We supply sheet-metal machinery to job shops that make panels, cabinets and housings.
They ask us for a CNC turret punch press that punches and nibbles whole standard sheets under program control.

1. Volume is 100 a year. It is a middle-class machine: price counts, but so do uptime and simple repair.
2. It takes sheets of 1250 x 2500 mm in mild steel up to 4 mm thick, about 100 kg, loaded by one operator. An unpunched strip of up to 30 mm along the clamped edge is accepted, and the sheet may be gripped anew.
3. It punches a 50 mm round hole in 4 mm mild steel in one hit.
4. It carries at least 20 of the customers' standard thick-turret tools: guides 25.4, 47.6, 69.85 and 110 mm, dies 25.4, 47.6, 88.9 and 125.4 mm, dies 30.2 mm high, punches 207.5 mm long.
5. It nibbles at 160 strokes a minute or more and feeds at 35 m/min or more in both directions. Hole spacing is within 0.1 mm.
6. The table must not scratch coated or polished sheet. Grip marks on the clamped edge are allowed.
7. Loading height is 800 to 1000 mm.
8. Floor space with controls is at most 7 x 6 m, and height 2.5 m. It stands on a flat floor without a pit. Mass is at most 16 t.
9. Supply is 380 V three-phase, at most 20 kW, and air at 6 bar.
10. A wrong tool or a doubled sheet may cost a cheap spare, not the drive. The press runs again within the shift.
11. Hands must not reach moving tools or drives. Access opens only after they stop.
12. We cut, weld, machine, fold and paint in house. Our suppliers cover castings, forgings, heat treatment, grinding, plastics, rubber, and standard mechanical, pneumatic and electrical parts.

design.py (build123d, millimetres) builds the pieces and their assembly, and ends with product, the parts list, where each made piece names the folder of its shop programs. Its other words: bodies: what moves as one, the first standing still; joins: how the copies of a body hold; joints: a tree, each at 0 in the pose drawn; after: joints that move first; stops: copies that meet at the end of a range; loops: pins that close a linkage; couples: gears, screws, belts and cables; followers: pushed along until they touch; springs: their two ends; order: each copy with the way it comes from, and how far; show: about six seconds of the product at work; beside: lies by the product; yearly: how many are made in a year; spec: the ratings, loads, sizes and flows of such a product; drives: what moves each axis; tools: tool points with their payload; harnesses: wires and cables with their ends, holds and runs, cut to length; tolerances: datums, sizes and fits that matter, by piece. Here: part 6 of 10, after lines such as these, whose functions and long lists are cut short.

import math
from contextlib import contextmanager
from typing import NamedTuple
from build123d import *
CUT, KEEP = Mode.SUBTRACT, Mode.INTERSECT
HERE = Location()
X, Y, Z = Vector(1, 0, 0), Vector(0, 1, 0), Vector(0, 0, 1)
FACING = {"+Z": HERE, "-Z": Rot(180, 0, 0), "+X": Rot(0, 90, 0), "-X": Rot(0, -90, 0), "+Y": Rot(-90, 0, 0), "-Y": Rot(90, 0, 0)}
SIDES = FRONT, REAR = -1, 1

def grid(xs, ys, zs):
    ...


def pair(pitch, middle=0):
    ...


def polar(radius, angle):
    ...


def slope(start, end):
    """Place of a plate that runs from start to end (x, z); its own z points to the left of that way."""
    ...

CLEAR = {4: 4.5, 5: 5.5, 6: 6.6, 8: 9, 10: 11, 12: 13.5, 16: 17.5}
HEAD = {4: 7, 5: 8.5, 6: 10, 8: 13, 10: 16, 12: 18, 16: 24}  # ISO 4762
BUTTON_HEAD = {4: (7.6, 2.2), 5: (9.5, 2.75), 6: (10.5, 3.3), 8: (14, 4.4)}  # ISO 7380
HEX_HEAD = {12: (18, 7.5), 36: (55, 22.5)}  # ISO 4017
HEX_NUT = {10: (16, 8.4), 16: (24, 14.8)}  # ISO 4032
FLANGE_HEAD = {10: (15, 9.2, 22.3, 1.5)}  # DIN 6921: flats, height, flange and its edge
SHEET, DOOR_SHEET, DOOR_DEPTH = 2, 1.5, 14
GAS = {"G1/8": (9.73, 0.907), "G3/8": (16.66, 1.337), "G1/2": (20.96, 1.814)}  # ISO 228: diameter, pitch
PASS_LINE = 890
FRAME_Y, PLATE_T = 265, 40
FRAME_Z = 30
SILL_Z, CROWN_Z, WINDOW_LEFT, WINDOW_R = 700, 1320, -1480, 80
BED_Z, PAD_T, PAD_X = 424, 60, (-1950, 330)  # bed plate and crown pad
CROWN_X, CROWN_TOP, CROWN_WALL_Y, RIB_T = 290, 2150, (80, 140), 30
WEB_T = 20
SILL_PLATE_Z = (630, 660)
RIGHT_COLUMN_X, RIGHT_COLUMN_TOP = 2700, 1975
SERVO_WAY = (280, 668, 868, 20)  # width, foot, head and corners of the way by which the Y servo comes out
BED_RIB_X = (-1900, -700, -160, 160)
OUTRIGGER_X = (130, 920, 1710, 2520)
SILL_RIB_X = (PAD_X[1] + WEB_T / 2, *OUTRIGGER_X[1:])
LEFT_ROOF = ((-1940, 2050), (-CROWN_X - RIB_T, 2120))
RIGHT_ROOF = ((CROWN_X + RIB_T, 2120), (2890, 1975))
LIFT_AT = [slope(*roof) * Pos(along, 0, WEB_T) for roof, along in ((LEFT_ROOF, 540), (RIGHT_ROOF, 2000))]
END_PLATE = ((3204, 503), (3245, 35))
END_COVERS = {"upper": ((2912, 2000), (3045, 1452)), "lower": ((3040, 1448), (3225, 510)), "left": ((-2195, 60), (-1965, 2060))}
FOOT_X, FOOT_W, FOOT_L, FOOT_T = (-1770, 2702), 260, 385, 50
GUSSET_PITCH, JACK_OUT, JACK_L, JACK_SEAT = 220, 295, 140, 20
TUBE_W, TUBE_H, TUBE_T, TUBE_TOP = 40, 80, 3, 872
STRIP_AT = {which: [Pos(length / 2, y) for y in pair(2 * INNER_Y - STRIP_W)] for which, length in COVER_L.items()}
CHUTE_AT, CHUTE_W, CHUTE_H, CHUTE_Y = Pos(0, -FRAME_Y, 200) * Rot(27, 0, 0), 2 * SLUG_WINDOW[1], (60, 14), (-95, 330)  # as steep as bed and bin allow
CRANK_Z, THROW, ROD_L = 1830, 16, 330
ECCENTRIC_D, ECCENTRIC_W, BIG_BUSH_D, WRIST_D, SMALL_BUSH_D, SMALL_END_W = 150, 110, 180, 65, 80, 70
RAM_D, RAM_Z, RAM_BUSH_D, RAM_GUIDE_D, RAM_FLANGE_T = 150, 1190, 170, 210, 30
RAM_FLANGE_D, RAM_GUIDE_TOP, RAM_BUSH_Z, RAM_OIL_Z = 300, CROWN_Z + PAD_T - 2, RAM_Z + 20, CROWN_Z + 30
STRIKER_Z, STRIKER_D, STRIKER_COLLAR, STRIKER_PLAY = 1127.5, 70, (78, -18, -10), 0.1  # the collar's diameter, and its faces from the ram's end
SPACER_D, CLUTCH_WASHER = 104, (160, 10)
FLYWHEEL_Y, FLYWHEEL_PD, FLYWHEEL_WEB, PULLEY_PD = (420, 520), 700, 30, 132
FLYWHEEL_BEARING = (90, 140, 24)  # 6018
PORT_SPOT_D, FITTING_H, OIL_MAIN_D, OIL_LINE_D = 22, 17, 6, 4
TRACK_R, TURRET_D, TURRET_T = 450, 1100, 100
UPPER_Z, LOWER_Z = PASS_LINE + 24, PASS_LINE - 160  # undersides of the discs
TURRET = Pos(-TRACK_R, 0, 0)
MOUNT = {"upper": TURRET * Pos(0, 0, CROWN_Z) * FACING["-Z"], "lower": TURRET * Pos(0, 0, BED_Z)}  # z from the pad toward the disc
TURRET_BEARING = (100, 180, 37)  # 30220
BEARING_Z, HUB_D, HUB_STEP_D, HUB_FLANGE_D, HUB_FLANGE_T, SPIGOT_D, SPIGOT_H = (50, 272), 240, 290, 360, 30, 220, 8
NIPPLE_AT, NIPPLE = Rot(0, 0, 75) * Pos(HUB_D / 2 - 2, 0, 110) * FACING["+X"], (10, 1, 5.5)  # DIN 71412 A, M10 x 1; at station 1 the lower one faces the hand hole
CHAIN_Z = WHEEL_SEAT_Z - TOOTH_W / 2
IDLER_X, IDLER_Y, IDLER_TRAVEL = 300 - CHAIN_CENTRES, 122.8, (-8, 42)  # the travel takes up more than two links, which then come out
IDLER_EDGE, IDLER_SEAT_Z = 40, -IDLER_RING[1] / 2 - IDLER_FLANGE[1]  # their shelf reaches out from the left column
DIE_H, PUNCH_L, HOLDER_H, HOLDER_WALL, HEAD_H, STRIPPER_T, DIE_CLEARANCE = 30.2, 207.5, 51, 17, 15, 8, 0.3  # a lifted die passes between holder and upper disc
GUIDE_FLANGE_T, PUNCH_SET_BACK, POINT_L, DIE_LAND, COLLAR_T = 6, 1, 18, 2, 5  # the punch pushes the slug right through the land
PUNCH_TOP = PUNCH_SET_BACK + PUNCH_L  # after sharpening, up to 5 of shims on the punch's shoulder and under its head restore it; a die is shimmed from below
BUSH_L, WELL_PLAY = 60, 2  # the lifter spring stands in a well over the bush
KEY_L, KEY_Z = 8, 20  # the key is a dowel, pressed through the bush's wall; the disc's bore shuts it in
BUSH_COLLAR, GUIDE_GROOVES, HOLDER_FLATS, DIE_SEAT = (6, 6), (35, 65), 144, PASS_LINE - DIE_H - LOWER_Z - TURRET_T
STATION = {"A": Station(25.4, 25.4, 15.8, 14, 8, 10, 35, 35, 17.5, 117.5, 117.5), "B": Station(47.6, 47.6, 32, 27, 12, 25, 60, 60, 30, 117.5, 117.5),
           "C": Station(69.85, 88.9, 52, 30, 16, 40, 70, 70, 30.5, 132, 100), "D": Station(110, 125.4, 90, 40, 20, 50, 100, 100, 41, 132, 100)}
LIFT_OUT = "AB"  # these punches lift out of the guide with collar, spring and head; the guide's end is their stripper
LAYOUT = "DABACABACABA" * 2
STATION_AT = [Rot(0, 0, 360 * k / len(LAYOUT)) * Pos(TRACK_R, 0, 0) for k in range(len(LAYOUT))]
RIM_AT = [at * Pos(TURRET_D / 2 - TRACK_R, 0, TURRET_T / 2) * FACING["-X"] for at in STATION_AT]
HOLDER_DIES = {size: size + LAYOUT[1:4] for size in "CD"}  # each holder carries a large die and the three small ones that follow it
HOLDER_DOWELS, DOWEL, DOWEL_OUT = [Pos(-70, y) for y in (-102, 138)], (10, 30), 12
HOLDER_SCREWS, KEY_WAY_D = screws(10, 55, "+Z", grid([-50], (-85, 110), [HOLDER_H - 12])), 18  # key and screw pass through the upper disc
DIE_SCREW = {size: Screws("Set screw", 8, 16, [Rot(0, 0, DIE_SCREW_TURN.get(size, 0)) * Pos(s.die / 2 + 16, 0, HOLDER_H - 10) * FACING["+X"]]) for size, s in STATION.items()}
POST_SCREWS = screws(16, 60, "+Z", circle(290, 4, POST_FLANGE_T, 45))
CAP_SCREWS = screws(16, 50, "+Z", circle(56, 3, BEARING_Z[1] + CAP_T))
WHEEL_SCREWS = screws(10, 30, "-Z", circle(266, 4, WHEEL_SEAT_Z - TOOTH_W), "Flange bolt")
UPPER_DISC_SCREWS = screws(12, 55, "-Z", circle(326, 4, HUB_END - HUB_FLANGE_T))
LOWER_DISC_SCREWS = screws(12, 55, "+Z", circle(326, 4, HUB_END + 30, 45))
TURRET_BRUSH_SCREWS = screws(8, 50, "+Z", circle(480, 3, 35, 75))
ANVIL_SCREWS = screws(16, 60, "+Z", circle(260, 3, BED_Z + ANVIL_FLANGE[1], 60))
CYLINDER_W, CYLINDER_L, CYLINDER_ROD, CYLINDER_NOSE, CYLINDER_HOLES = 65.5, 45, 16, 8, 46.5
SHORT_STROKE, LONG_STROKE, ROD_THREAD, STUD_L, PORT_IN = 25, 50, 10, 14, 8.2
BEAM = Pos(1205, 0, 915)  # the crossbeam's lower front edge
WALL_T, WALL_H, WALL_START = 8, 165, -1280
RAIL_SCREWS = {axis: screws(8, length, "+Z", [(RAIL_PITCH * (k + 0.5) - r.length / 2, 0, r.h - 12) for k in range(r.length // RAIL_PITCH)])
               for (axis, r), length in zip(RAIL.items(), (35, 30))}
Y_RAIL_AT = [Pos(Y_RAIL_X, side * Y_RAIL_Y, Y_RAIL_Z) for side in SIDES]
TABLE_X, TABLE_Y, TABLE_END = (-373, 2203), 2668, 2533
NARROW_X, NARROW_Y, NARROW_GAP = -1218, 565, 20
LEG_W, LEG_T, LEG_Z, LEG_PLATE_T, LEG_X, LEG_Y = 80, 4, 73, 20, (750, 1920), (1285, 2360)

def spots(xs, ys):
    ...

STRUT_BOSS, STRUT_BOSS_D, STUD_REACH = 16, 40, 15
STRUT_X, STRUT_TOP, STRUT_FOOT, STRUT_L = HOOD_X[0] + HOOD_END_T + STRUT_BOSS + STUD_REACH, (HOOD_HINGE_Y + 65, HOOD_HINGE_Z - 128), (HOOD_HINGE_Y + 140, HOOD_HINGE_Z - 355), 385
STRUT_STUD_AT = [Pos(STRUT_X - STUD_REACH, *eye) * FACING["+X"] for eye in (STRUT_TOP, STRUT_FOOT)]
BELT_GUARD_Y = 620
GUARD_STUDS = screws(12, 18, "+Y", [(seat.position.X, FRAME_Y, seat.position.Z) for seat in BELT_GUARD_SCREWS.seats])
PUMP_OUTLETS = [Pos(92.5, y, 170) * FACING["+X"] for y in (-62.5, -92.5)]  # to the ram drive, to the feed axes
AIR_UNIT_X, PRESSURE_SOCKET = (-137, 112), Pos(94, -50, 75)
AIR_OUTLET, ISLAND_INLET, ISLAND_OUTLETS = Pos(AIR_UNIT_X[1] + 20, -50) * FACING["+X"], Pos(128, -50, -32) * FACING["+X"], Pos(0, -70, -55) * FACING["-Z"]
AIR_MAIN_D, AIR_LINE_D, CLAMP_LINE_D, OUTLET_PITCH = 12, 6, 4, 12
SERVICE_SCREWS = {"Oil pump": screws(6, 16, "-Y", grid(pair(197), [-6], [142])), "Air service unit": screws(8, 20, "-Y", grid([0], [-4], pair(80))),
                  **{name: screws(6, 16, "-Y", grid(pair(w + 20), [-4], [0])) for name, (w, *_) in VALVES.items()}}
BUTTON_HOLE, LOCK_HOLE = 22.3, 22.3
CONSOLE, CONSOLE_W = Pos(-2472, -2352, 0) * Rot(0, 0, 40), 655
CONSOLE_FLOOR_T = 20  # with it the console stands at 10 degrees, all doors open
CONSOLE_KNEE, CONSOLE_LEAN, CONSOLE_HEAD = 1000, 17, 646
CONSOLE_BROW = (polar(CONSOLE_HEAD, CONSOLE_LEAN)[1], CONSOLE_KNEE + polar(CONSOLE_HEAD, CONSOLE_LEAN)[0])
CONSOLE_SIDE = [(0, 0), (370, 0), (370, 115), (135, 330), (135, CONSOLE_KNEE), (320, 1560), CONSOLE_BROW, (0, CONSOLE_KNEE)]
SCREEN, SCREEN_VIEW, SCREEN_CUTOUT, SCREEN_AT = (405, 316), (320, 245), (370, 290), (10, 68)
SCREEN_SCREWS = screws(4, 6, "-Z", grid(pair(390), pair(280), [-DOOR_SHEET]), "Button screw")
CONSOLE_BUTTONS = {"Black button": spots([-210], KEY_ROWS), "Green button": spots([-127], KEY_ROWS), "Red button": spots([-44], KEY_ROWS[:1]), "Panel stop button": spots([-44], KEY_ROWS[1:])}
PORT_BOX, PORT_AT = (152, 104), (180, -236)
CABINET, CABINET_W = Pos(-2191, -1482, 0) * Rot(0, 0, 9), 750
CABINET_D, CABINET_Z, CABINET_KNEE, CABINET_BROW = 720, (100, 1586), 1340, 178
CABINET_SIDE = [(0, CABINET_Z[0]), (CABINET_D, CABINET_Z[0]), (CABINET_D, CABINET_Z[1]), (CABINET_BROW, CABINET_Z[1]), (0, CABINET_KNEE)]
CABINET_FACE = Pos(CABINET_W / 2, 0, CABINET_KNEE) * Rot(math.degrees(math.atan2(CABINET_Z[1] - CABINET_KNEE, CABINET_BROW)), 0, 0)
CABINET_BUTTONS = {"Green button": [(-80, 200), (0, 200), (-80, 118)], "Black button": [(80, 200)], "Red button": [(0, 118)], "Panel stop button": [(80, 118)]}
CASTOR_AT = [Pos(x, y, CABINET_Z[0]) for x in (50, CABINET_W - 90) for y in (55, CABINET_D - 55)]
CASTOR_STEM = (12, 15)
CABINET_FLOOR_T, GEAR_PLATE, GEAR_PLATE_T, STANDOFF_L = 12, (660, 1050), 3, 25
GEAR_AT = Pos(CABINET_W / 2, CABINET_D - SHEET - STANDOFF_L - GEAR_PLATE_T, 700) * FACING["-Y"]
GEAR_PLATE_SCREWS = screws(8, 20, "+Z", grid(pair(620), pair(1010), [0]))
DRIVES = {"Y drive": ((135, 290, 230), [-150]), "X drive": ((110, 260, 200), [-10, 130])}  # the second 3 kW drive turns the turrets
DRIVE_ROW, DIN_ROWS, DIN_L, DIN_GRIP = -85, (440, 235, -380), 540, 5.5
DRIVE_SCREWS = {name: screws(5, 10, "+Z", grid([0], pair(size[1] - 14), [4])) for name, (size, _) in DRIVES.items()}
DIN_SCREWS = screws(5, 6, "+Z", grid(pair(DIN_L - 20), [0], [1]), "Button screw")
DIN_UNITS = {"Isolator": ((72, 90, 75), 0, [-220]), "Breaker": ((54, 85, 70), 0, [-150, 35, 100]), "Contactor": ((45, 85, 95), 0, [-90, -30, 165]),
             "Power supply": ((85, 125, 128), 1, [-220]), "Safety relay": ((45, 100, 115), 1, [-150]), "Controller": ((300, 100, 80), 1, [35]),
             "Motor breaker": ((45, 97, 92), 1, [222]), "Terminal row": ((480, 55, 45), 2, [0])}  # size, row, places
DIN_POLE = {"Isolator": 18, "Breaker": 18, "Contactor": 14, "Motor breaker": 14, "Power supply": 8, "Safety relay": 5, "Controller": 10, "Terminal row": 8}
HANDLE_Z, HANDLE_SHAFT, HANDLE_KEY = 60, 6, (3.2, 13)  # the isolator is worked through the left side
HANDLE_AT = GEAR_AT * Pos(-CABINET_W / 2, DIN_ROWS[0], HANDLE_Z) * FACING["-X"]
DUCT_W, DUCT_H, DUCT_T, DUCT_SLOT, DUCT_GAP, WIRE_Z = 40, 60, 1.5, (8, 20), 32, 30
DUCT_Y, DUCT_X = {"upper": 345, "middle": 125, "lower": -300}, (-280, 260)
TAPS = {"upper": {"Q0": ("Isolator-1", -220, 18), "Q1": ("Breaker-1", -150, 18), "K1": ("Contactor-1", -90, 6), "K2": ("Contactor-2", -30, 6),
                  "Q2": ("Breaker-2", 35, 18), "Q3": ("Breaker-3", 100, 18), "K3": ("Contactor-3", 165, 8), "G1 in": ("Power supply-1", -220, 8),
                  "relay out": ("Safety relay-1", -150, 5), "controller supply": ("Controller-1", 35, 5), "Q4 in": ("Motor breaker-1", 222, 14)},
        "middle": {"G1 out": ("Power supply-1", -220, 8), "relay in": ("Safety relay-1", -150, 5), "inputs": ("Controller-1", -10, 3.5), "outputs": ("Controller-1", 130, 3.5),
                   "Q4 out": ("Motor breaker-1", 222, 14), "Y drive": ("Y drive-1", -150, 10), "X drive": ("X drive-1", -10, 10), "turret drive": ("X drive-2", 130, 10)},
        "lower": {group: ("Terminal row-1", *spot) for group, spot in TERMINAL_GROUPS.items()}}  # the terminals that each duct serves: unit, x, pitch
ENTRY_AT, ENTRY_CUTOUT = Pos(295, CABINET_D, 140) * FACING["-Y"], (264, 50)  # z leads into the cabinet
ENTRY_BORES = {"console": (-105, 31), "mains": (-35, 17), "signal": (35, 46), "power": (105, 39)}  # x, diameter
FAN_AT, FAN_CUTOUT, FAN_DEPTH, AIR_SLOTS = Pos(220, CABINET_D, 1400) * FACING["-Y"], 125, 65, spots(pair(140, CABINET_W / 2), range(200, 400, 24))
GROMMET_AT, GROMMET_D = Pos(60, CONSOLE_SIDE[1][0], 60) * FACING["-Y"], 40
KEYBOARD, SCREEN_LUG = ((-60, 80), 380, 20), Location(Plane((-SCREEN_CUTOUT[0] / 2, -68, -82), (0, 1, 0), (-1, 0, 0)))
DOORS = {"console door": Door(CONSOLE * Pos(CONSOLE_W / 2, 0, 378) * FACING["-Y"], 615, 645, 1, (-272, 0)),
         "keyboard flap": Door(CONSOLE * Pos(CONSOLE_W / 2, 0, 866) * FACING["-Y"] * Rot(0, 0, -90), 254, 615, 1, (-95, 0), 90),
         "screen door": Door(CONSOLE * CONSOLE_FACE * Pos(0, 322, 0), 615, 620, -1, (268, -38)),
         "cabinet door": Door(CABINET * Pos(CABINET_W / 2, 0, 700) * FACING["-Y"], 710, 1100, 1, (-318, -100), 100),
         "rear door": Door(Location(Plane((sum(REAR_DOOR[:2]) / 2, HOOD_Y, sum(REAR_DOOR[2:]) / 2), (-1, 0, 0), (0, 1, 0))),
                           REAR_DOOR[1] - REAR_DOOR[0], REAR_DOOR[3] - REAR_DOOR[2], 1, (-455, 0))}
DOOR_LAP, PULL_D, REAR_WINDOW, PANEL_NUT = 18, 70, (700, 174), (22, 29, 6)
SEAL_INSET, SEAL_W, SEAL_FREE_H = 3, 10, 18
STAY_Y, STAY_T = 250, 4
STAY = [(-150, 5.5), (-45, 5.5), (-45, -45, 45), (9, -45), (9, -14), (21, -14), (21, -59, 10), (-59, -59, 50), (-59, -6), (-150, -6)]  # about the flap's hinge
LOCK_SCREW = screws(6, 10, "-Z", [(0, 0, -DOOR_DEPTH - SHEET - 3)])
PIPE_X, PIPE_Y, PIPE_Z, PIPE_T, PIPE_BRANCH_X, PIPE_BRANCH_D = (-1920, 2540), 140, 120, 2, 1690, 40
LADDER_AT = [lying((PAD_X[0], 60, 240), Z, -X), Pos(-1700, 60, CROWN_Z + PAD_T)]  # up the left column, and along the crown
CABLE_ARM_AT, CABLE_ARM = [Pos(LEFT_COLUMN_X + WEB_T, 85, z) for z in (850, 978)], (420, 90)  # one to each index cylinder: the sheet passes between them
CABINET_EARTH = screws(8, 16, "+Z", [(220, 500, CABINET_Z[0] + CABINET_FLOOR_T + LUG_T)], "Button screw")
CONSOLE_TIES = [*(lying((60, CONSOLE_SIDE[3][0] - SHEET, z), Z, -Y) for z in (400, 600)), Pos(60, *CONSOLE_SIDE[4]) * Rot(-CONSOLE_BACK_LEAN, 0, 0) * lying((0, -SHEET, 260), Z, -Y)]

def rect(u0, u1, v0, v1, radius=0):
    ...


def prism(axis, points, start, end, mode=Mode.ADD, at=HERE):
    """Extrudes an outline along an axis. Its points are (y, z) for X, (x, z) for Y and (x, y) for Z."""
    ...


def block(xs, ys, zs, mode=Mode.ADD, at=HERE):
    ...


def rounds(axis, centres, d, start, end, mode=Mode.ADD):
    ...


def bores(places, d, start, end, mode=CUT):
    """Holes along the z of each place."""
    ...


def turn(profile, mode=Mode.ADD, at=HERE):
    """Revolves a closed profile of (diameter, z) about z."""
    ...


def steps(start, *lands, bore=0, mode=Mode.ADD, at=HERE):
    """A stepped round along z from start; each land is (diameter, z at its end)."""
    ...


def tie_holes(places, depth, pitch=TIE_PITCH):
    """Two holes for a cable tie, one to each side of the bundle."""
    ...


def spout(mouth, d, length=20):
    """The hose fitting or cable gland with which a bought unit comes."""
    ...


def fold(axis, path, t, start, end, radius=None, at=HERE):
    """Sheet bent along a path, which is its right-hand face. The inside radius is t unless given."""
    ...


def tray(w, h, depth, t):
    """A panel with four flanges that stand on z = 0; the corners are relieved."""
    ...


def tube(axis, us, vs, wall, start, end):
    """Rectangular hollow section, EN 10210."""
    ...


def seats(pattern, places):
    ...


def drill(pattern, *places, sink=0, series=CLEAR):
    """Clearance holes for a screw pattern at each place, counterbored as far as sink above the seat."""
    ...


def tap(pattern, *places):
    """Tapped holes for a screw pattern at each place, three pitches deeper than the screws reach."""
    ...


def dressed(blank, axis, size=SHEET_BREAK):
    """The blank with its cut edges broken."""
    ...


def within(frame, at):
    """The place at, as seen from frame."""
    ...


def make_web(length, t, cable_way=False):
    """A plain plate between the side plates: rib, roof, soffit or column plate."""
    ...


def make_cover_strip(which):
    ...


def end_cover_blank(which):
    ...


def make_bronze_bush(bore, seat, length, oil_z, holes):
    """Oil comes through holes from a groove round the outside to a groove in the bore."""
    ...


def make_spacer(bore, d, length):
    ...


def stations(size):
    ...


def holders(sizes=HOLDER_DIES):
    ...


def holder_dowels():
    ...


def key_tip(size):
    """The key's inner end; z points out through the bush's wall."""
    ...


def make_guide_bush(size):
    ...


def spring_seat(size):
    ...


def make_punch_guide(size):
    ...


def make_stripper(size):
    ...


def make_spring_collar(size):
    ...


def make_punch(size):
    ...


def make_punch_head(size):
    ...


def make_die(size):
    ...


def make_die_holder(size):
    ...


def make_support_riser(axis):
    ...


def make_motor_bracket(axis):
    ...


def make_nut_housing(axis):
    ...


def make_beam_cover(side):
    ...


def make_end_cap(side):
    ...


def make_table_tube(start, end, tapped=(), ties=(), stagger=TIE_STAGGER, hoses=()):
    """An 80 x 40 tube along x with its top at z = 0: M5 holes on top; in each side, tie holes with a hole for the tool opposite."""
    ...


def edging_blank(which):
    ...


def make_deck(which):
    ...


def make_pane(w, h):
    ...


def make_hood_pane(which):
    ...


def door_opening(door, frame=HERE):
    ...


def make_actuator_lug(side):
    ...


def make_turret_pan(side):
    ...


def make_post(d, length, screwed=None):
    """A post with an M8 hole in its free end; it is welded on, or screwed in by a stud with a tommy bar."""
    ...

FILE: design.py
def make_oil_pump():
    with BuildPart() as part:
        prism("Z", rect(*pair(171), -121, -6, 12), 0, 130)  # tank
        block(pair(179), (-125, 0), (130, 140))
        block(pair(215), (-6, 0), (130, 154))
        block((-37.5, 80.5), (-117, -8), (140, 250))  # motor and timer
        rounds("Z", [(-62, -62.5)], 34, 140, 162)  # filler
        for mouth, d in zip(PUMP_OUTLETS, (OIL_MAIN_D, OIL_LINE_D)):
            steps(-12, (14, 0), bore=d + 0.2, at=mouth)
        drill(SERVICE_SCREWS["Oil pump"])
    return part.part


def make_air_service_unit():
    inlet, switch = AIR_UNIT_X[0], PRESSURE_SOCKET.position
    with BuildPart() as part:
        block(AIR_UNIT_X, (-85, -15), pair(49))
        steps(-65, (22, 0), (44, 40), at=Pos(inlet + 30, -50))  # dump valve with its silencer
        prism("Z", rect(*pair(56, inlet + 30), *pair(12, -50), 5), 40, 58)
        steps(-147, (59, 0), (50, 100), at=Pos(-42, -50))  # filter and regulator
        steps(0, (30, switch.Z - 12), (12, switch.Z), at=Pos(switch.X, switch.Y))  # pressure switch
        steps(-147, (59, 0), (28, 63), at=Pos(42, -50))  # lubricator
        rounds("Y", [(-42, 0)], 40, -108, -84)  # gauge
        spout(AIR_OUTLET, AIR_MAIN_D)
        steps(inlet, (GAS["G1/2"][0], inlet + 9), (AIR_MAIN_D, AIR_UNIT_X[1]), mode=CUT, at=Pos(0, -50) * FACING["+X"])  # G1/2
        block(pair(22), (-4, 0), pair(102))
        block(pair(4), (-20, 0), pair(42))
        drill(SERVICE_SCREWS["Air service unit"])
    return part.part


# ---------------------------------------------------------------- console and cabinet
def side_sheet_blank(points):
    with BuildPart() as part:
        prism("X", points, 0, SHEET)
    return part.part


def handle_seat(start, end, mode=Mode.ADD):
    """A 22 hole with its key notch, IEC 60947-5-1."""
    bores([HANDLE_AT], BUTTON_HOLE, start, end, mode)
    block(pair(HANDLE_KEY[0]), (0, HANDLE_KEY[1]), (start, end), mode, HANDLE_AT)


def cabinet_left_side_blank():
    with BuildPart() as part:
        add(side_sheet_blank(CABINET_SIDE))
        handle_seat(-SHEET, 0, CUT)
    return part.part


def make_cabinet_left_side():
    return dressed(cabinet_left_side_blank(), Axis.X)


def make_isolator_handle():
    (w, *_), _, (x,) = DIN_UNITS["Isolator"]
    with BuildPart() as part:
        prism("Z", rect(*pair(66), *pair(66), 6), 0, 6, at=HANDLE_AT)
        steps(6, (56, 16), at=HANDLE_AT)
        prism("Z", rect(*pair(14), *pair(56), 5), 16, 36, at=HANDLE_AT)
        bores([HANDLE_AT * Pos(0, -16, 26) * FACING["+X"]], 8.5, -7, 7)  # for a padlock
        handle_seat(-14, 0)
        block(pair(HANDLE_SHAFT), pair(HANDLE_SHAFT), (w / 4 - x - CABINET_W / 2, 0), at=HANDLE_AT)
    return part.part


def make_console_front():
    with BuildPart() as part:
        fold("X", [CONSOLE_BROW, (0, CONSOLE_KNEE), (0, SHEET)], SHEET, SHEET, CONSOLE_W - SHEET)
        for name in ("console door", "keyboard flap", "screen door"):
            door_opening(DOORS[name], CONSOLE)
    return part.part


def make_console_back():
    brow = Vector(CONSOLE_BROW) + (Vector(CONSOLE_SIDE[5]) - Vector(CONSOLE_BROW)).normalized() * (SHEET + 0.5)
    with BuildPart() as part:
        fold("X", [*CONSOLE_SIDE[:6], (brow.X, brow.Y)], SHEET, SHEET, CONSOLE_W - SHEET)
        bores([GROMMET_AT], GROMMET_D, 0, SHEET)
        tie_holes(CONSOLE_TIES, 2 * SHEET)
    return part.part


def make_console_floor():
    with BuildPart() as part:
        prism("Z", rect(SHEET, CONSOLE_W - SHEET, 2 * SHEET, CONSOLE_SIDE[1][0] - 3 * SHEET, 5), SHEET, SHEET + CONSOLE_FLOOR_T)
    return part.part


def make_door(name):
    door = DOORS[name]
    with BuildPart() as part:
        tray(door.w, door.h, DOOR_DEPTH, DOOR_SHEET)
        rounds("Z", [door.lock], LOCK_HOLE, 0, DOOR_DEPTH, CUT)
        cutouts = {"screen door": [(SCREEN_CUTOUT, SCREEN_AT), ([s - 16 for s in PORT_BOX], PORT_AT)], "rear door": [(REAR_WINDOW, (0, 0))]}
        for (w, h), (x, y) in cutouts.get(name, []):
            prism("Z", rect(*pair(w, x), *pair(h, y), 2), 0, DOOR_DEPTH, CUT)
        if name == "screen door":
            rounds("Z", sum(CONSOLE_BUTTONS.values(), []), BUTTON_HOLE, 0, DOOR_DEPTH, CUT)  # 22 hole
            drill(SCREEN_SCREWS, Pos(*SCREEN_AT, DOOR_DEPTH))
        if name == "keyboard flap":
            rounds("Z", [(0, 0)], PULL_D - 10, 0, DOOR_DEPTH, CUT)
    return part.part


def make_door_seal(name):
    # A foam strip inside the door's rim, drawn as the shut door squeezes it, by 30 %
    door = DOORS[name]
    with BuildPart() as part:
        for inset, radius, mode in ((SEAL_INSET, 2 * SEAL_W, Mode.ADD), (SEAL_INSET + SEAL_W, SEAL_W, CUT)):
            prism("Z", rect(*pair(door.w - 2 * inset), *pair(door.h - 2 * inset), radius), 0, DOOR_DEPTH - DOOR_SHEET, mode)
    return part.part


def make_flap_stay():
    with BuildPart() as part:
        prism("Y", STAY, *pair(STAY_T))
    return part.part


def make_screen():
    with BuildPart() as part:
        prism("Z", rect(*pair(SCREEN[0]), *pair(SCREEN[1]), 4), 0, 8)
        block(*map(pair, SCREEN_VIEW), (5, 8), CUT)
        prism("Z", rect(*pair(SCREEN_CUTOUT[0]), *pair(SCREEN_CUTOUT[1]), 3), -60, 0)
        for y in (-85, -55, -25):  # keys on the bezel
            block(pair(14, SCREEN_VIEW[0] / 2 + 21), pair(20, y), (8, 9))
        tap(SCREEN_SCREWS)
        block(pair(30), pair(50), (-SHEET, 0), at=SCREEN_LUG)  # strain relief
        tie_holes([SCREEN_LUG], SHEET)
    return part.part

def make_keyboard():
    """It stands on the inside of the flap, astride the pull; the keys look to -z."""
    (back, front), length, t = KEYBOARD
    with BuildPart() as part:
        prism("Z", rect(back, front, *pair(length), 6), -t, DOOR_DEPTH - DOOR_SHEET)
        block((back, front), pair(length - 80), (0, DOOR_DEPTH), CUT)
        with Locations(((back + front) / 2, 0, -t)), GridLocations(19, 19, 6, 18):
            Box(15, 15, 4)
    return part.part


def make_grommet():
    with BuildPart() as part:
        steps(-4, (GROMMET_D + 8, 0), (GROMMET_D, 8), bore=ENTRY_BORES["console"][1])
    return part.part


def make_port_box():
    (w, h), lid = PORT_BOX, Pos(0, 3 - PORT_BOX[1] / 2, 1) * Rot(CONSOLE_LEAN, 0, 0)
    with BuildPart() as part:
        block(pair(w), pair(h), (0, 3))
        prism("Z", rect(*pair(w - 16), *pair(h - 16), 3), -30, 0)
        block(pair(w - 20), pair(h - 20), (-26, 3), CUT)
        block((15, 50), (-30, -12), (-26, -16))  # data socket
        block(pair(w), pair(3), (0, h), at=lid)  # its lid hangs open
    return part.part


def make_flush_pull():
    with BuildPart() as part:
        turn([(0, -12), (PULL_D - 9.98, -12), (PULL_D - 9.98, 0), (PULL_D, 0), (PULL_D - 2, 3), (PULL_D - 14, 3), (PULL_D - 14, -10), (26, -10), (26, 2), (0, 2)])
    return part.part


def make_push_button(mushroom=0):
    with BuildPart() as part:
        steps(-45, (22, 0), (29.5, 11), *([(20, 20), (mushroom, 36)] if mushroom else [(22.5, 13)]))  # 22 device
        fillet(part.edges().sort_by(Axis.Z)[-1], 8 if mushroom else 1)
    return part.part


def make_lock_housing():
    with BuildPart() as part:
        steps(1 - DOOR_DEPTH, (22, 0), (28, 5), bore=14.1)
    return part.part


def make_lock_spindle(handle=False):
    with BuildPart() as part:
        steps(-DOOR_DEPTH - SHEET, (14, 5.2), (18, 8))
        if handle:
            prism("Z", rect(*pair(30), *pair(105), 5), 5.2, 15)
        tap(LOCK_SCREW)
    return part.part


def make_lock_tongue():
    with BuildPart() as part:
        prism("Z", rect(-10, 28, *pair(20), 5), -DOOR_DEPTH - SHEET - 3, -DOOR_DEPTH - SHEET)
        drill(LOCK_SCREW)
    return part.part


def make_cabinet_front():
    with BuildPart() as part:
        block((SHEET, CABINET_W - SHEET), (0, SHEET), (CABINET_Z[0], CABINET_KNEE - 50))
        door_opening(DOORS["cabinet door"], CABINET)
    return part.part


def make_cabinet_panel():
    with BuildPart() as part:
        fold("X", [(CABINET_BROW + 40, CABINET_Z[1]), *CABINET_SIDE[3:], (0, CABINET_KNEE - 50)], SHEET, SHEET, CABINET_W - SHEET)
        bores([CABINET_FACE * Pos(*p) for p in sum(CABINET_BUTTONS.values(), [])], BUTTON_HOLE, -2 * SHEET, 1)  # 22 hole
    return part.part


def make_cabinet_back():
    with BuildPart() as part:
        fold("X", [*CABINET_SIDE[1:3], (CABINET_BROW + 40, CABINET_Z[1])], SHEET, SHEET, CABINET_W - SHEET)
        for at, (w, h) in ((ENTRY_AT, ENTRY_CUTOUT), (FAN_AT, [FAN_CUTOUT] * 2)):
            prism("Z", rect(*pair(w), *pair(h), 3), 0, SHEET, CUT, at)
    return part.part


def cabinet_floor_blank():
    with BuildPart() as part:
        block((SHEET, CABINET_W - SHEET), (SHEET, CABINET_D - SHEET), (CABINET_Z[0], CABINET_Z[0] + CABINET_FLOOR_T))
        bores(CASTOR_AT, CASTOR_STEM[0], 0, CABINET_FLOOR_T)  # M12
        tap(CABINET_EARTH)
        for x, y in AIR_SLOTS:  # the fan's air leaves here
            prism("Z", rect(*pair(110, x), *pair(CABINET_FLOOR_T, y), 4), 0, CABINET_KNEE, CUT)
    return part.part


def make_cabinet_floor():
    return dressed(cabinet_floor_blank(), Axis.Z)


def make_cable_entry():
    w, h = ENTRY_CUTOUT
    with BuildPart() as part:
        prism("Z", rect(*pair(w + 16), *pair(h + 16), 6), -8, 0)
        prism("Z", rect(*pair(w), *pair(h), 3), 0, 8)
        for x, d in ENTRY_BORES.values():
            bores([Pos(x, 0)], d, -8, 8)
    return part.part


def make_filter_fan():
    with BuildPart() as part:
        prism("Z", rect(*pair(FAN_CUTOUT + 24), *pair(FAN_CUTOUT + 24), 6), -10, 0)
        prism("Z", rect(*pair(FAN_CUTOUT), *pair(FAN_CUTOUT), 3), 0, FAN_DEPTH)
        steps(20, (FAN_CUTOUT - 10, FAN_DEPTH), bore=45, mode=CUT)
        for y in range(-54, 55, 18):  # louvres
            block(pair(FAN_CUTOUT), pair(10, y), (-10, -4), CUT)
    return part.part


def make_castor():
    with BuildPart() as part:
        steps(-14, (50, 0), CASTOR_STEM)
        prism("X", [(-17, -2), (17, -2), (12, -74, 8), (-12, -74, 8)], *pair(35))
        rounds("X", [(0, 37.5 - CABINET_Z[0])], 75, *pair(25))
    return part.part


def make_gear_plate():
    with BuildPart() as part:
        prism("Z", rect(*pair(GEAR_PLATE[0]), *pair(GEAR_PLATE[1]), 4), -GEAR_PLATE_T, 0)
        drill(GEAR_PLATE_SCREWS)
        for name, (_, xs) in DRIVES.items():
            tap(DRIVE_SCREWS[name], *[Pos(x, DRIVE_ROW) for x in xs])
        tap(DIN_SCREWS, *[Pos(0, y) for y in DIN_ROWS])
    return part.part


def make_servo_drive(name):
    w, h, depth = DRIVES[name][0]
    case = h - 30
    with BuildPart() as part:
        block(pair(w), pair(h), (0, 4))
        block(pair(w), pair(case), (0, depth))
        with Locations(grid(pair(w), [0], range(12, 80, 10))):  # fins of the heat sink
            Box(16, case, 6, mode=CUT)
        with Locations(grid(pair(w), range(-84, 85, 14), [0.7 * depth])):  # vents
            Box(4, 5, 0.4 * depth, mode=CUT)
        block(pair(64), pair(22, case / 2 - 30), (depth - 2, depth), CUT)  # display
        rounds("Z", spots(range(-24, 25, 16), [case / 2 - 58]), 9, depth, depth + 2)  # keys
        prism("Z", rect(*pair(w - 20), 10 - case / 2, 0, 4), depth, depth + 3)  # terminal cover
        drill(DRIVE_SCREWS[name])
    return part.part


def make_din_rail():
    half = [(13.5, 0), (13.5, 6.5), (17.5, 6.5), (17.5, 7.5), (12.5, 7.5), (12.5, 1)]
    with BuildPart() as part:
        prism("X", half + [(-y, z) for y, z in half[::-1]], *pair(DIN_L))
        drill(DIN_SCREWS)
    return part.part


def make_duct(span, gaps):
    """A slotted duct along x with its lid. The fingers are broken out at each (x, side) of gaps."""
    slot, pitch = DUCT_SLOT
    with BuildPart() as part:
        tube("X", pair(DUCT_W), (0, DUCT_H), DUCT_T, *span)
        with Locations([(x, 0, DUCT_H / 2) for x in range(int(span[0]) + pitch // 2, int(span[1]) - slot, pitch)]):
            Box(slot, DUCT_W, DUCT_H - 16, mode=CUT)
        with Locations([(x, side * DUCT_W / 2, DUCT_H / 2) for x, side in gaps]):
            Box(DUCT_GAP, 4 * DUCT_T, DUCT_H - 16, mode=CUT)
    return part.part


def make_row_duct(which):
    return make_duct(DUCT_X, [(x - 4, duct_side(which, copy)) for copy, x, _ in TAPS[which].values()])


def duct_side(which, copy):
    """1 if the unit stands above the duct, -1 if below."""
    return math.copysign(1, within(CABINET * GEAR_AT, where(copy)).position.Y - DUCT_Y[which])


def make_side_duct():
    return make_duct((DUCT_Y["lower"] - DUCT_W / 2, DUCT_Y["upper"] + DUCT_W / 2), [(y + shift, -1) for y in DUCT_Y.values() for shift in pair(8)])


def make_din_unit(name):
    (w, h, depth), pitch = DIN_UNITS[name][0], DIN_POLE[name]
    shoulder, face, poles = DIN_GRIP + 0.75 * depth, DIN_GRIP + depth, (3 if pitch > 10 else w // pitch)
    with BuildPart() as part:
        block(pair(w), pair(h), (0, shoulder))
        block(pair(w), pair(0.55 * h), (0, face))
        block(pair(w), pair(35), (DIN_GRIP - 1, DIN_GRIP), CUT)  # clips over the 35 rail
        block(pair(w), pair(33.6), (0, DIN_GRIP), CUT)
        with Locations((0, 0, shoulder)), GridLocations(pitch, 0.78 * h, poles, 2):  # terminal screws
            Hole(min(0.35 * pitch, 3.5), 6)
        if name == "Isolator":
            block((-w / 2, 2 - w / 4), pair(HANDLE_SHAFT), pair(HANDLE_SHAFT, HANDLE_Z + DIN_GRIP - 7.5), CUT)
        elif name in ("Breaker", "Motor breaker"):  # toggle
            block(pair(w - 8), pair(24), (face - 6, face), CUT)
            block(pair(w - 12), (2, 9), (face - 6, face))
        elif name == "Contactor":  # plunger
            block(pair(20), pair(10), (face - 3, face), CUT)
        else:  # seams between the modules, or vents
            seam = {"Controller": 5 * pitch, "Safety relay": w / 2}.get(name, pitch)
            with Locations((0, 0, face)), GridLocations(seam, 0, int(w // seam) - 1, 1):
                Box(1, h, 4, mode=CUT)
    return part.part


# ---------------------------------------------------------------- pieces that share a shape with others
def make_bed_rib():
    return make_web(BED_Z - PAD_T - FRAME_Z, RIB_T, cable_way=True)


def make_sill_rib():
    return make_web(SILL_PLATE_Z[0] - FRAME_Z, WEB_T, cable_way=True)


def make_right_column_plate():
    width, foot, head, radius = SERVO_WAY
    with BuildPart() as part:
        add(make_web(RIGHT_COLUMN_TOP - FRAME_Z, WEB_T))
        prism("Z", rect(foot - FRAME_Z, head - FRAME_Z, *pair(width), radius), 0, WEB_T, CUT)
    return part.part


def make_soffit():
    return make_web(RIGHT_COLUMN_X - PAD_X[1], WEB_T)


def make_left_roof():
    return make_web(int(math.dist(*LEFT_ROOF)), WEB_T)


def make_right_roof():
    return make_web(int(math.dist(*RIGHT_ROOF)), WEB_T)


def make_end_plate():
    return make_web(int(math.dist(*END_PLATE)), WEB_T)


def make_upper_end_cover():
    return dressed(end_cover_blank("upper"), Axis.Z)


def make_upper_cover_strip():
    return make_cover_strip("upper")


def make_lower_end_cover():
    return dressed(end_cover_blank("lower"), Axis.Z)


def make_lower_cover_strip():
    return make_cover_strip("lower")


def make_left_end_cover():
    return dressed(end_cover_blank("left"), Axis.Z)


def make_left_cover_strip():
    return make_cover_strip("left")


def make_guard_post():
    return make_post(25, BELT_GUARD_Y - SHEET - FRAME_Y, GUARD_STUDS)


def make_ram_bush():
    return make_bronze_bush(RAM_D, RAM_BUSH_D, RAM_GUIDE_TOP - RAM_BUSH_Z, RAM_OIL_Z - RAM_BUSH_Z, 4)


def make_big_end_bush():
    return make_bronze_bush(ECCENTRIC_D, BIG_BUSH_D, ECCENTRIC_W, ECCENTRIC_W / 2, 2)


def make_small_end_bush():
    return make_bronze_bush(WRIST_D + 0.15, SMALL_BUSH_D, SMALL_END_W, SMALL_END_W / 2, 2)


def make_flywheel_spacer():
    return make_spacer(FLYWHEEL_BEARING[0] + 0.2, SPACER_D, FLYWHEEL_Y[1] - FLYWHEEL_Y[0] - 2 * FLYWHEEL_BEARING[2])


def make_pulley_washer():
    return make_spacer(CLEAR[12], 55, 6)


def make_guide_bush_a():
    return make_guide_bush("A")


def make_punch_guide_a():
    return make_punch_guide("A")


def make_spring_collar_a():
    return make_spring_collar("A")


def make_punch_a():
    return make_punch("A")


def make_punch_head_a():
    return make_punch_head("A")


def make_die_a():
    return make_die("A")


def make_guide_bush_b():
    return make_guide_bush("B")


def make_punch_guide_b():
    return make_punch_guide("B")


def make_spring_collar_b():
    return make_spring_collar("B")


def make_punch_b():
    return make_punch("B")


def make_punch_head_b():
    return make_punch_head("B")


def make_die_b():
    return make_die("B")


def make_guide_bush_c():
    return make_guide_bush("C")


def make_punch_guide_c():
    return make_punch_guide("C")


def make_stripper_c():
    return make_stripper("C")


def make_punch_c():
    return make_punch("C")


def make_punch_head_c():
    return make_punch_head("C")


def make_die_c():
    return make_die("C")


def make_guide_bush_d():
    return make_guide_bush("D")


def make_punch_guide_d():
    return make_punch_guide("D")


def make_stripper_d():
    return make_stripper("D")


def make_punch_d():
    return make_punch("D")


def make_punch_head_d():
    return make_punch_head("D")


def make_die_d():
    return make_die("D")


def make_die_holder_c():
    return make_die_holder("C")


def make_die_holder_d():
    return make_die_holder("D")


def make_y_support_riser():
    return make_support_riser("Y")


def make_y_motor_bracket():
    return make_motor_bracket("Y")


def make_y_nut_housing():
    return make_nut_housing("Y")


def make_x_support_riser():
    return make_support_riser("X")


def make_x_motor_bracket():
    return make_motor_bracket("X")


def make_x_nut_housing():
    return make_nut_housing("X")


def make_front_beam_cover():
    return make_beam_cover(FRONT)


def make_front_end_cap():
    return make_end_cap(FRONT)


def make_rear_beam_cover():
    return make_beam_cover(REAR)


def make_rear_end_cap():
    return make_end_cap(REAR)


def make_outer_tube():
    return make_table_tube(*TABLE_X)


def make_narrow_cross_tube():
    return make_table_tube(NARROW_X + TUBE_W, TABLE_X[0] - TUBE_W)


def make_long_rail():
    return make_table_tube(LEG_X[0] + LEG_W / 2, LEG_X[1] - LEG_W / 2)


def make_end_rail():
    return make_table_tube(LEG_Y[0] + LEG_W / 2, LEG_Y[1] - LEG_W / 2)


def make_middle_rail():
    return make_table_tube(LEG_Y[0] + TUBE_W / 2, LEG_Y[1] - TUBE_W / 2)


def make_long_edging():
    return dressed(edging_blank("front"), Axis.Y)


def make_end_edging():
    return dressed(edging_blank("end"), Axis.Z)


def make_narrow_edging():
    return dressed(edging_blank("narrow"), Axis.Z)


def make_side_deck():
    return make_deck("side")


def make_rail_deck():
    return make_deck("rail")


def make_centre_deck():
    return make_deck("centre")


def make_small_pane():
    return make_hood_pane("small")


def make_large_pane():
    return make_hood_pane("large")


def make_rear_pane():
    return make_pane(*REAR_WINDOW)


def make_rear_door():
    return make_door("rear door")


def make_front_pan():
    return make_turret_pan(FRONT)


def make_rear_pan():
    return make_turret_pan(REAR)


def make_hood_lug():
    return make_actuator_lug(FRONT)


def make_door_lug():
    return make_actuator_lug(REAR)


def make_console_side():
    return dressed(side_sheet_blank(CONSOLE_SIDE), Axis.X)


def make_cabinet_side():
    return dressed(side_sheet_blank(CABINET_SIDE), Axis.X)


def make_console_door():
    return make_door("console door")


def make_keyboard_flap():
    return make_door("keyboard flap")


def make_screen_door():
    return make_door("screen door")


def make_cabinet_door():
    return make_door("cabinet door")


def make_plate_post():
    return make_post(30, STANDOFF_L)


# ---------------------------------------------------------------- screws
def hexagon(flats):
    return [polar(flats / math.sqrt(3), 60 * k) for k in range(6)]


def make_nut(d):
    flats, high = HEX_NUT[d]
    with BuildPart() as part:
        prism("Z", hexagon(flats), 0, high)
        bores([HERE], d, 0, high)
    return part.part


def make_screw(kind, d, length):
    with BuildPart() as part:
        if kind == "Hex bolt":
            steps(-length, (d, 0))
            prism("Z", hexagon(HEX_HEAD[d][0]), 0, HEX_HEAD[d][1])
        elif kind == "Flange bolt":
            flats, top, flange_d, edge = FLANGE_HEAD[d]
            turn([(0, -length), (d, -length), (d, 0), (flange_d, 0), (flange_d, edge), (d, 2.5 * edge), (0, 2.5 * edge)])
            prism("Z", hexagon(flats), 0, top)
        elif kind == "Button screw":
            head, top = BUTTON_HEAD[d]
            turn([(0, -length), (d, -length), (d, 0), (head, 0), (head, 0.2 * top), (0.7 * d, top), (0, top)])
            prism("Z", hexagon(0.55 * d), 0.3 * top, top, CUT)
        else:
            top = d * (kind == "Cap screw")
            steps(-length, (d, 0), *([(HEAD[d], top)] if top else []))
            prism("Z", hexagon(0.8 * d if top else 0.5 * d), top - 0.5 * d, top, CUT)
    return part.part


# ---------------------------------------------------------------- where each copy sits, what carries it, and the order of assembly
PLACES, BODIES, JOINS, JOINTS, STOPS, LOOPS, COUPLES, FOLLOWERS, MOTORS = {}, {"frame": []}, [], [], [], [], [], [], []
STEPS, CARRIER, BUTTONS = [[]], ["frame"], {}


def point(at):
    return [round(v, 3) for v in at.position]


def heading(way, at=HERE):
    return [round(v, 6) for v in (at * Pos(way)).position - at.position]


def place(name, places=HERE, at=HERE, body=None):
    """Adds copies of a piece and gives their names."""
    known, places = PLACES.setdefault(name, []), places if isinstance(places, list) else [places]
    names = [f"{name}-{len(known) + k + 1}" for k in range(len(places))]
    known += [at * p for p in places]
    BODIES.setdefault(body or CARRIER[-1], []).extend(names)
    return names


def where(copy):
    name, number = copy.rsplit("-", 1)
    return PLACES[name][int(number) - 1]


def step(names, way=None, at=HERE):
    """One step of assembly. way leads from the place outward: one move, a list of moves, or a word for what is wound on."""
    entry = {"put": list(names)}
    if isinstance(way, str):
        entry["in_place"] = way
    elif isinstance(way, list):
        entry["path"] = [heading(move, at) for move in way]
    elif way:
        entry |= {"from": heading(way.normalized(), at), "travel": round(way.length)}
    STEPS[-1].append(entry)
    return names


def put(name, places=HERE, way=None, at=HERE, body=None, **joins):
    """Places copies in one step, and joins each to the copies given, as in weld=[...]."""
    names = step(place(name, places, at, body), way, at)
    JOINS.extend([a, b, kind] for kind, others in joins.items() for a in names for b in others)
    return names


def join_each(names, others, kind):
    JOINS.extend([a, b, kind] for a, b in zip(names, others, strict=True))


def fasten(pattern, *places, body=None, more=5, then=(), singly=False):
    """Drives the screws of a pattern at each place; those that point the same way go in together, unless singly is set."""
    rows, names = {}, []
    for k, seat in enumerate(seats(pattern, places)):
        rows.setdefault((k * singly, *heading(Z, seat)), []).append(seat)
    for (_, *way), row in rows.items():
        out = Vector(way) * (pattern.length + more)
        names += put(f"{pattern.kind} M{pattern.d}x{pattern.length}", row, [out, *then] if then else out, body=body)
    return names


def fit_rails(axis, rails, blocks, body, way):
    """The screws that the blocks cover go in last, with the blocks run aside."""
    pattern, runners = RAIL_SCREWS[axis], []
    for k, at in enumerate(rails):
        runners += step(place(f"{axis} rail", at) + place(f"{axis} block", blocks[2 * k:2 * k + 2], BEAM, body), way)[1:]
    covered = lambda seat: any(((rails[0] * seat).position - (BEAM * at).position).length < 76 for at in blocks[:2])
    fasten(pattern._replace(seats=[seat for seat in pattern.seats if not covered(seat)]), *rails, more=40)
    fasten(pattern._replace(seats=list(filter(covered, pattern.seats))), *rails, more=40)
    STEPS[-1][-1]["aside"] = dict.fromkeys(runners, heading(X * 200, rails[0]))


@contextmanager
def unit(name, way, at=HERE, body=None):
    """What is built aside and then fitted as one."""
    STEPS.append([])
    CARRIER.append(body or CARRIER[-1])
    yield
    CARRIER.pop()
    built = STEPS.pop()
    STEPS[-1].append({"group": name, "steps": built})
    step([f"@{name}"], way, at)


def joint(name, kind, on, at, axis=Z, moves=None, **more):
    JOINTS.append({"name": name, "type": kind, "on": on, "moves": moves or name, "at": point(at), "axis": heading(axis, at), **more})


def stop(name, value, first, second):
    STOPS.append({"joint": name, "at": value, "between": [first, second]})


def drive(name, by, rated, peak, speed, **more):
    MOTORS.append({"joint": name, "by": by, "rated": rated, "peak": peak, "speed": speed, "brake": False, **more})


def fit_cylinder(name, at, stroke, way, travel=None, out=0, tool=None):
    """An air cylinder at 6 bar, with the piece that is screwed into its rod."""
    size, rear = "Short" if stroke == SHORT_STROKE else "Long", at * Pos(0, 0, -CYLINDER_L - stroke)
    with unit(f"{name} cylinder", way, at):
        by = step(place(f"{size} cylinder", rear) + place(f"{size} cylinder rod", rear * Pos(0, 0, out), body=name))
        end = put(tool, Pos(0, 0, out + CYLINDER_NOSE), Z * 20, at, name)
    joint(name, "slide", CARRIER[-1], at, range=[0, travel] if travel else [-out, stroke - out])
    drive(name, by, 1050, 1170, 200)
    return end


def fit_reed(at, angle, stroke=0):
    """A switch in a groove of the cylinder that was fitted last: it reports the rod right out or, given the stroke, right in."""
    z = 30 - CYLINDER_L - stroke if stroke else -30
    put("Reed switch", Pos(0, CYLINDER_W / 2, z), Y * 8, at * Rot(0, 0, angle), clamp=MOTORS[-1]["by"][:1])


def weld_frame():
    """All seats are left with stock: the whole weldment is stress-relieved, and then bored and milled in one setting."""
    upright = lambda x, z, t: slope((x + t / 2, z), (x + t / 2, z + 1))
    members, sideways = [], Y * -500
    rear = put("Rear plate")

    def member(name, places=HERE, to=()):
        members.extend(names := put(name, places, sideways, weld=[*rear, *to]))
        return names

    bed, crown, sill = member("Bed plate"), member("Crown pad"), member("Sill plate")
    webs = member("Bed rib", [upright(x, FRAME_Z, RIB_T) for x in BED_RIB_X], bed)
    webs += member("Sill rib", [upright(x, FRAME_Z, WEB_T) for x in SILL_RIB_X], sill)
    put("Cable pipe", Pos(0, PIPE_Y, PIPE_Z), X * (PIPE_X[0] - PIPE_X[1]), weld=[webs[0], webs[-1]])
    put("Cable ladder", LADDER_AT[1], Z * 100, weld=crown)
    ribs = member("Crown rib", [Pos(0, 0, CROWN_TOP) * Rot(0, 0, a) for a in (0, 180)], crown)
    put("Crown wall", [Rot(0, 0, a) for a in (0, 180)], Z * 900, weld=ribs + crown)
    put("Cable arm", CABLE_ARM_AT, X * 100, weld=(left := member("Left column plate", HERE, bed + crown)))
    member("Idler bar", [at * Pos(IDLER_X, 0, CHAIN_Z + IDLER_SEAT_Z - WEB_T) for at in MOUNT.values()], left)
    column = member("Right column plate", upright(RIGHT_COLUMN_X + WEB_T / 2, FRAME_Z, WEB_T), sill)
    member("Soffit", Pos(PAD_X[1], 0, CROWN_Z), crown + column)
    roofs = member("Left roof", slope(*LEFT_ROOF)) + member("Right roof", slope(*RIGHT_ROOF))
    join_each(member("Lifting bar", LIFT_AT), roofs, "weld")
    member("End plate", slope(*END_PLATE))
    members += put("Motor shelf", HERE, Y * 700, weld=rear)
    front = put("Front plate", HERE, Y * -100, weld=members)
    for which, line in END_COVERS.items():
        join_each(put(f"{which.title()} cover strip", STRIP_AT[which], Z * 150, slope(*line)), front + rear, "weld")
    put("Slug chute", HERE, Y * -500, CHUTE_AT, weld=front)
    for side, plate, rail_at in zip(SIDES, (front, rear), Y_RAIL_AT):
        outward = Rot(0, 0, 90 - 90 * side)
        outriggers = put("Outrigger", [Pos(x, 0, 0) * outward for x in OUTRIGGER_X], Y * side * 100, weld=plate)
        put("Rail beam", rail_at, Z * 150, weld=outriggers)
        for x in FOOT_X:
            at = Pos(x, side * FRAME_Y, FRAME_Z) * outward
            foot = put("Foot plate", HERE, Y * 100, at, weld=plate)
            put("Foot gusset", [Pos(u, 0, FOOT_T) for u in pair(GUSSET_PITCH)], Y * 400, at, weld=foot + plate)
            jack = put(f"Hex bolt M36x{JACK_L}", Pos(0, JACK_OUT, JACK_SEAT + JACK_L - FRAME_Z), Z * 100, at)
            put("Jack pad", Pos(0, JACK_OUT, -FRAME_Z), Z * -30, at, rests=jack)
    put("Chain shelf", HERE, Y * 300, weld=rear)
    put("Rear guard bar", HERE, Y * 100, weld=rear)
    put("Strut stud", STRUT_STUD_AT[0], X * 40, weld=put("Strut lug", Pos(STRUT_X - STUD_REACH - WALL_T, 0, 0), Y * -40, weld=front))
    weld_centre_table()

def fit_turrets():
    for which, at in MOUNT.items():
        body = f"{which} turret"
        post = put("Turret post", HERE, [Z * 290, Y * 520], at)
        fasten(POST_SCREWS, at, more=250)
        with unit(f"{which} hub", [Z * 245, Y * 520], at, body):
            hub = put("Turret hub", at)
            put("Turret sprocket", Pos(0, 0, CHAIN_Z), Z * -110, at)
            fasten(WHEEL_SCREWS, at)
            put("Grease nipple", HERE, Z * 80, at * NIPPLE_AT)
            for seat in (at * Pos(0, 0, BEARING_Z[0] + TURRET_BEARING[2]) * FACING["-Z"], at * Pos(0, 0, BEARING_Z[1] - TURRET_BEARING[2])):
                rings = step(place("Turret bearing cup", seat) + place("Turret bearing cone", seat, body="frame"), Z * 90, seat)
                join_each(rings, hub + post, "press")
        put("Turret cap", HERE, Z * 50, at)
        fasten(CAP_SCREWS, at, more=30)
        joint(body, "hinge", "frame", Pos(-TRACK_R, 0, (at * Pos(0, 0, CHAIN_Z)).position.Z))
    put("Anvil", HERE, [Z * 290, X * -60, Y * -520])
    fasten(ANVIL_SCREWS, more=420)
    lower, upper = TURRET * Pos(0, 0, LOWER_Z), TURRET * Pos(0, 0, UPPER_Z)
    top = lower * Pos(0, 0, TURRET_T)

    def index_bushes(at, disc):
        for rim in RIM_AT:
            put("Index bush", Pos(0, 0, 1), Z * -40, at * rim, press=disc)

    with unit("die turret", [Z * (TUBE_TOP + 3 - LOWER_Z), Y * -1000], body="lower turret"):
        index_bushes(lower, disc := put("Lower disc", lower))
        put("Dowel", holder_dowels(), Z * 30, top * Pos(0, 0, DOWEL_OUT - DOWEL[1]), press=disc)
    CARRIER.append("lower turret")
    fasten(LOWER_DISC_SCREWS, MOUNT["lower"], more=135)
    for size in HOLDER_DIES:
        put(f"Die holder {size}", holders(size), Z * 70, top)
    fasten(HOLDER_SCREWS, *[top * at for at in holders()], more=20)
    for size in STATION:
        put(f"Die {size}", stations(size), Z * 35, top * Pos(0, 0, DIE_SEAT))
        fasten(DIE_SCREW[size], *[top * at for at in stations(size)], then=[Z * 60])
    CARRIER.pop()
    put("Turret brush", top, [Z * 65, Y * -1000], body="lower turret")
    fasten(TURRET_BRUSH_SCREWS, top, body="lower turret", more=30)
    with unit("punch turret", [Z * -(SPIGOT_H + 2), Y * -1200], body="upper turret"):
        index_bushes(upper, disc := put("Upper disc", upper))
        bushes = []
        for number, (size, station) in enumerate(zip(LAYOUT, STATION_AT), 1):
            with unit(f"keyed bush {number}", Z * 110):
                bushes.append(put(f"Guide bush {size}", upper * station, press=disc))
                put("Guide key", Pos(0, 0, KEY_L / 2), Z * 15, upper * station * key_tip(size), press=bushes[-1])
    fasten(UPPER_DISC_SCREWS, MOUNT["upper"], body="upper turret", singly=True)
    for k, (size, station) in enumerate(zip(LAYOUT, STATION_AT)):
        at = upper * station
        guide_body, punch_body = ("guide", "punch") if k == 0 else ("upper turret",) * 2
        lifter = put(f"Lifter spring {size}", Pos(0, 0, BUSH_L), Z * 150, at, "upper turret", rests=bushes[k] if k else [])
        with unit(f"tool {k + 1}", Z * 150, body="upper turret"):
            guide = put(f"Punch guide {size}", at, body=guide_body, rests=lifter if k else [])
            put(f"Punch {size}", at, Z * (140 if size in LIFT_OUT else -220), body=punch_body)
            if size in LIFT_OUT:
                put(f"Spring collar {size}", at * Pos(0, 0, STATION[size].top), Z * 80, rests=guide)
            else:
                put(f"Stripper {size}", at, Z * -10, body=guide_body)
            put(f"Stripping spring {size}", at * Pos(0, 0, spring_seat(size)), Z * 75)
            put(f"Punch head {size}", at * Pos(0, 0, PUNCH_TOP - HEAD_H), Z * 20, body=punch_body)
    joint("punch", "slide", "upper turret", Pos(0, 0, UPPER_Z), range=[STRIKER_Z - 2 * THROW - UPPER_Z - PUNCH_SET_BACK - PUNCH_L, 0])
    joint("guide", "slide", "upper turret", Pos(0, 0, UPPER_Z), range=[PASS_LINE - UPPER_Z, 0])
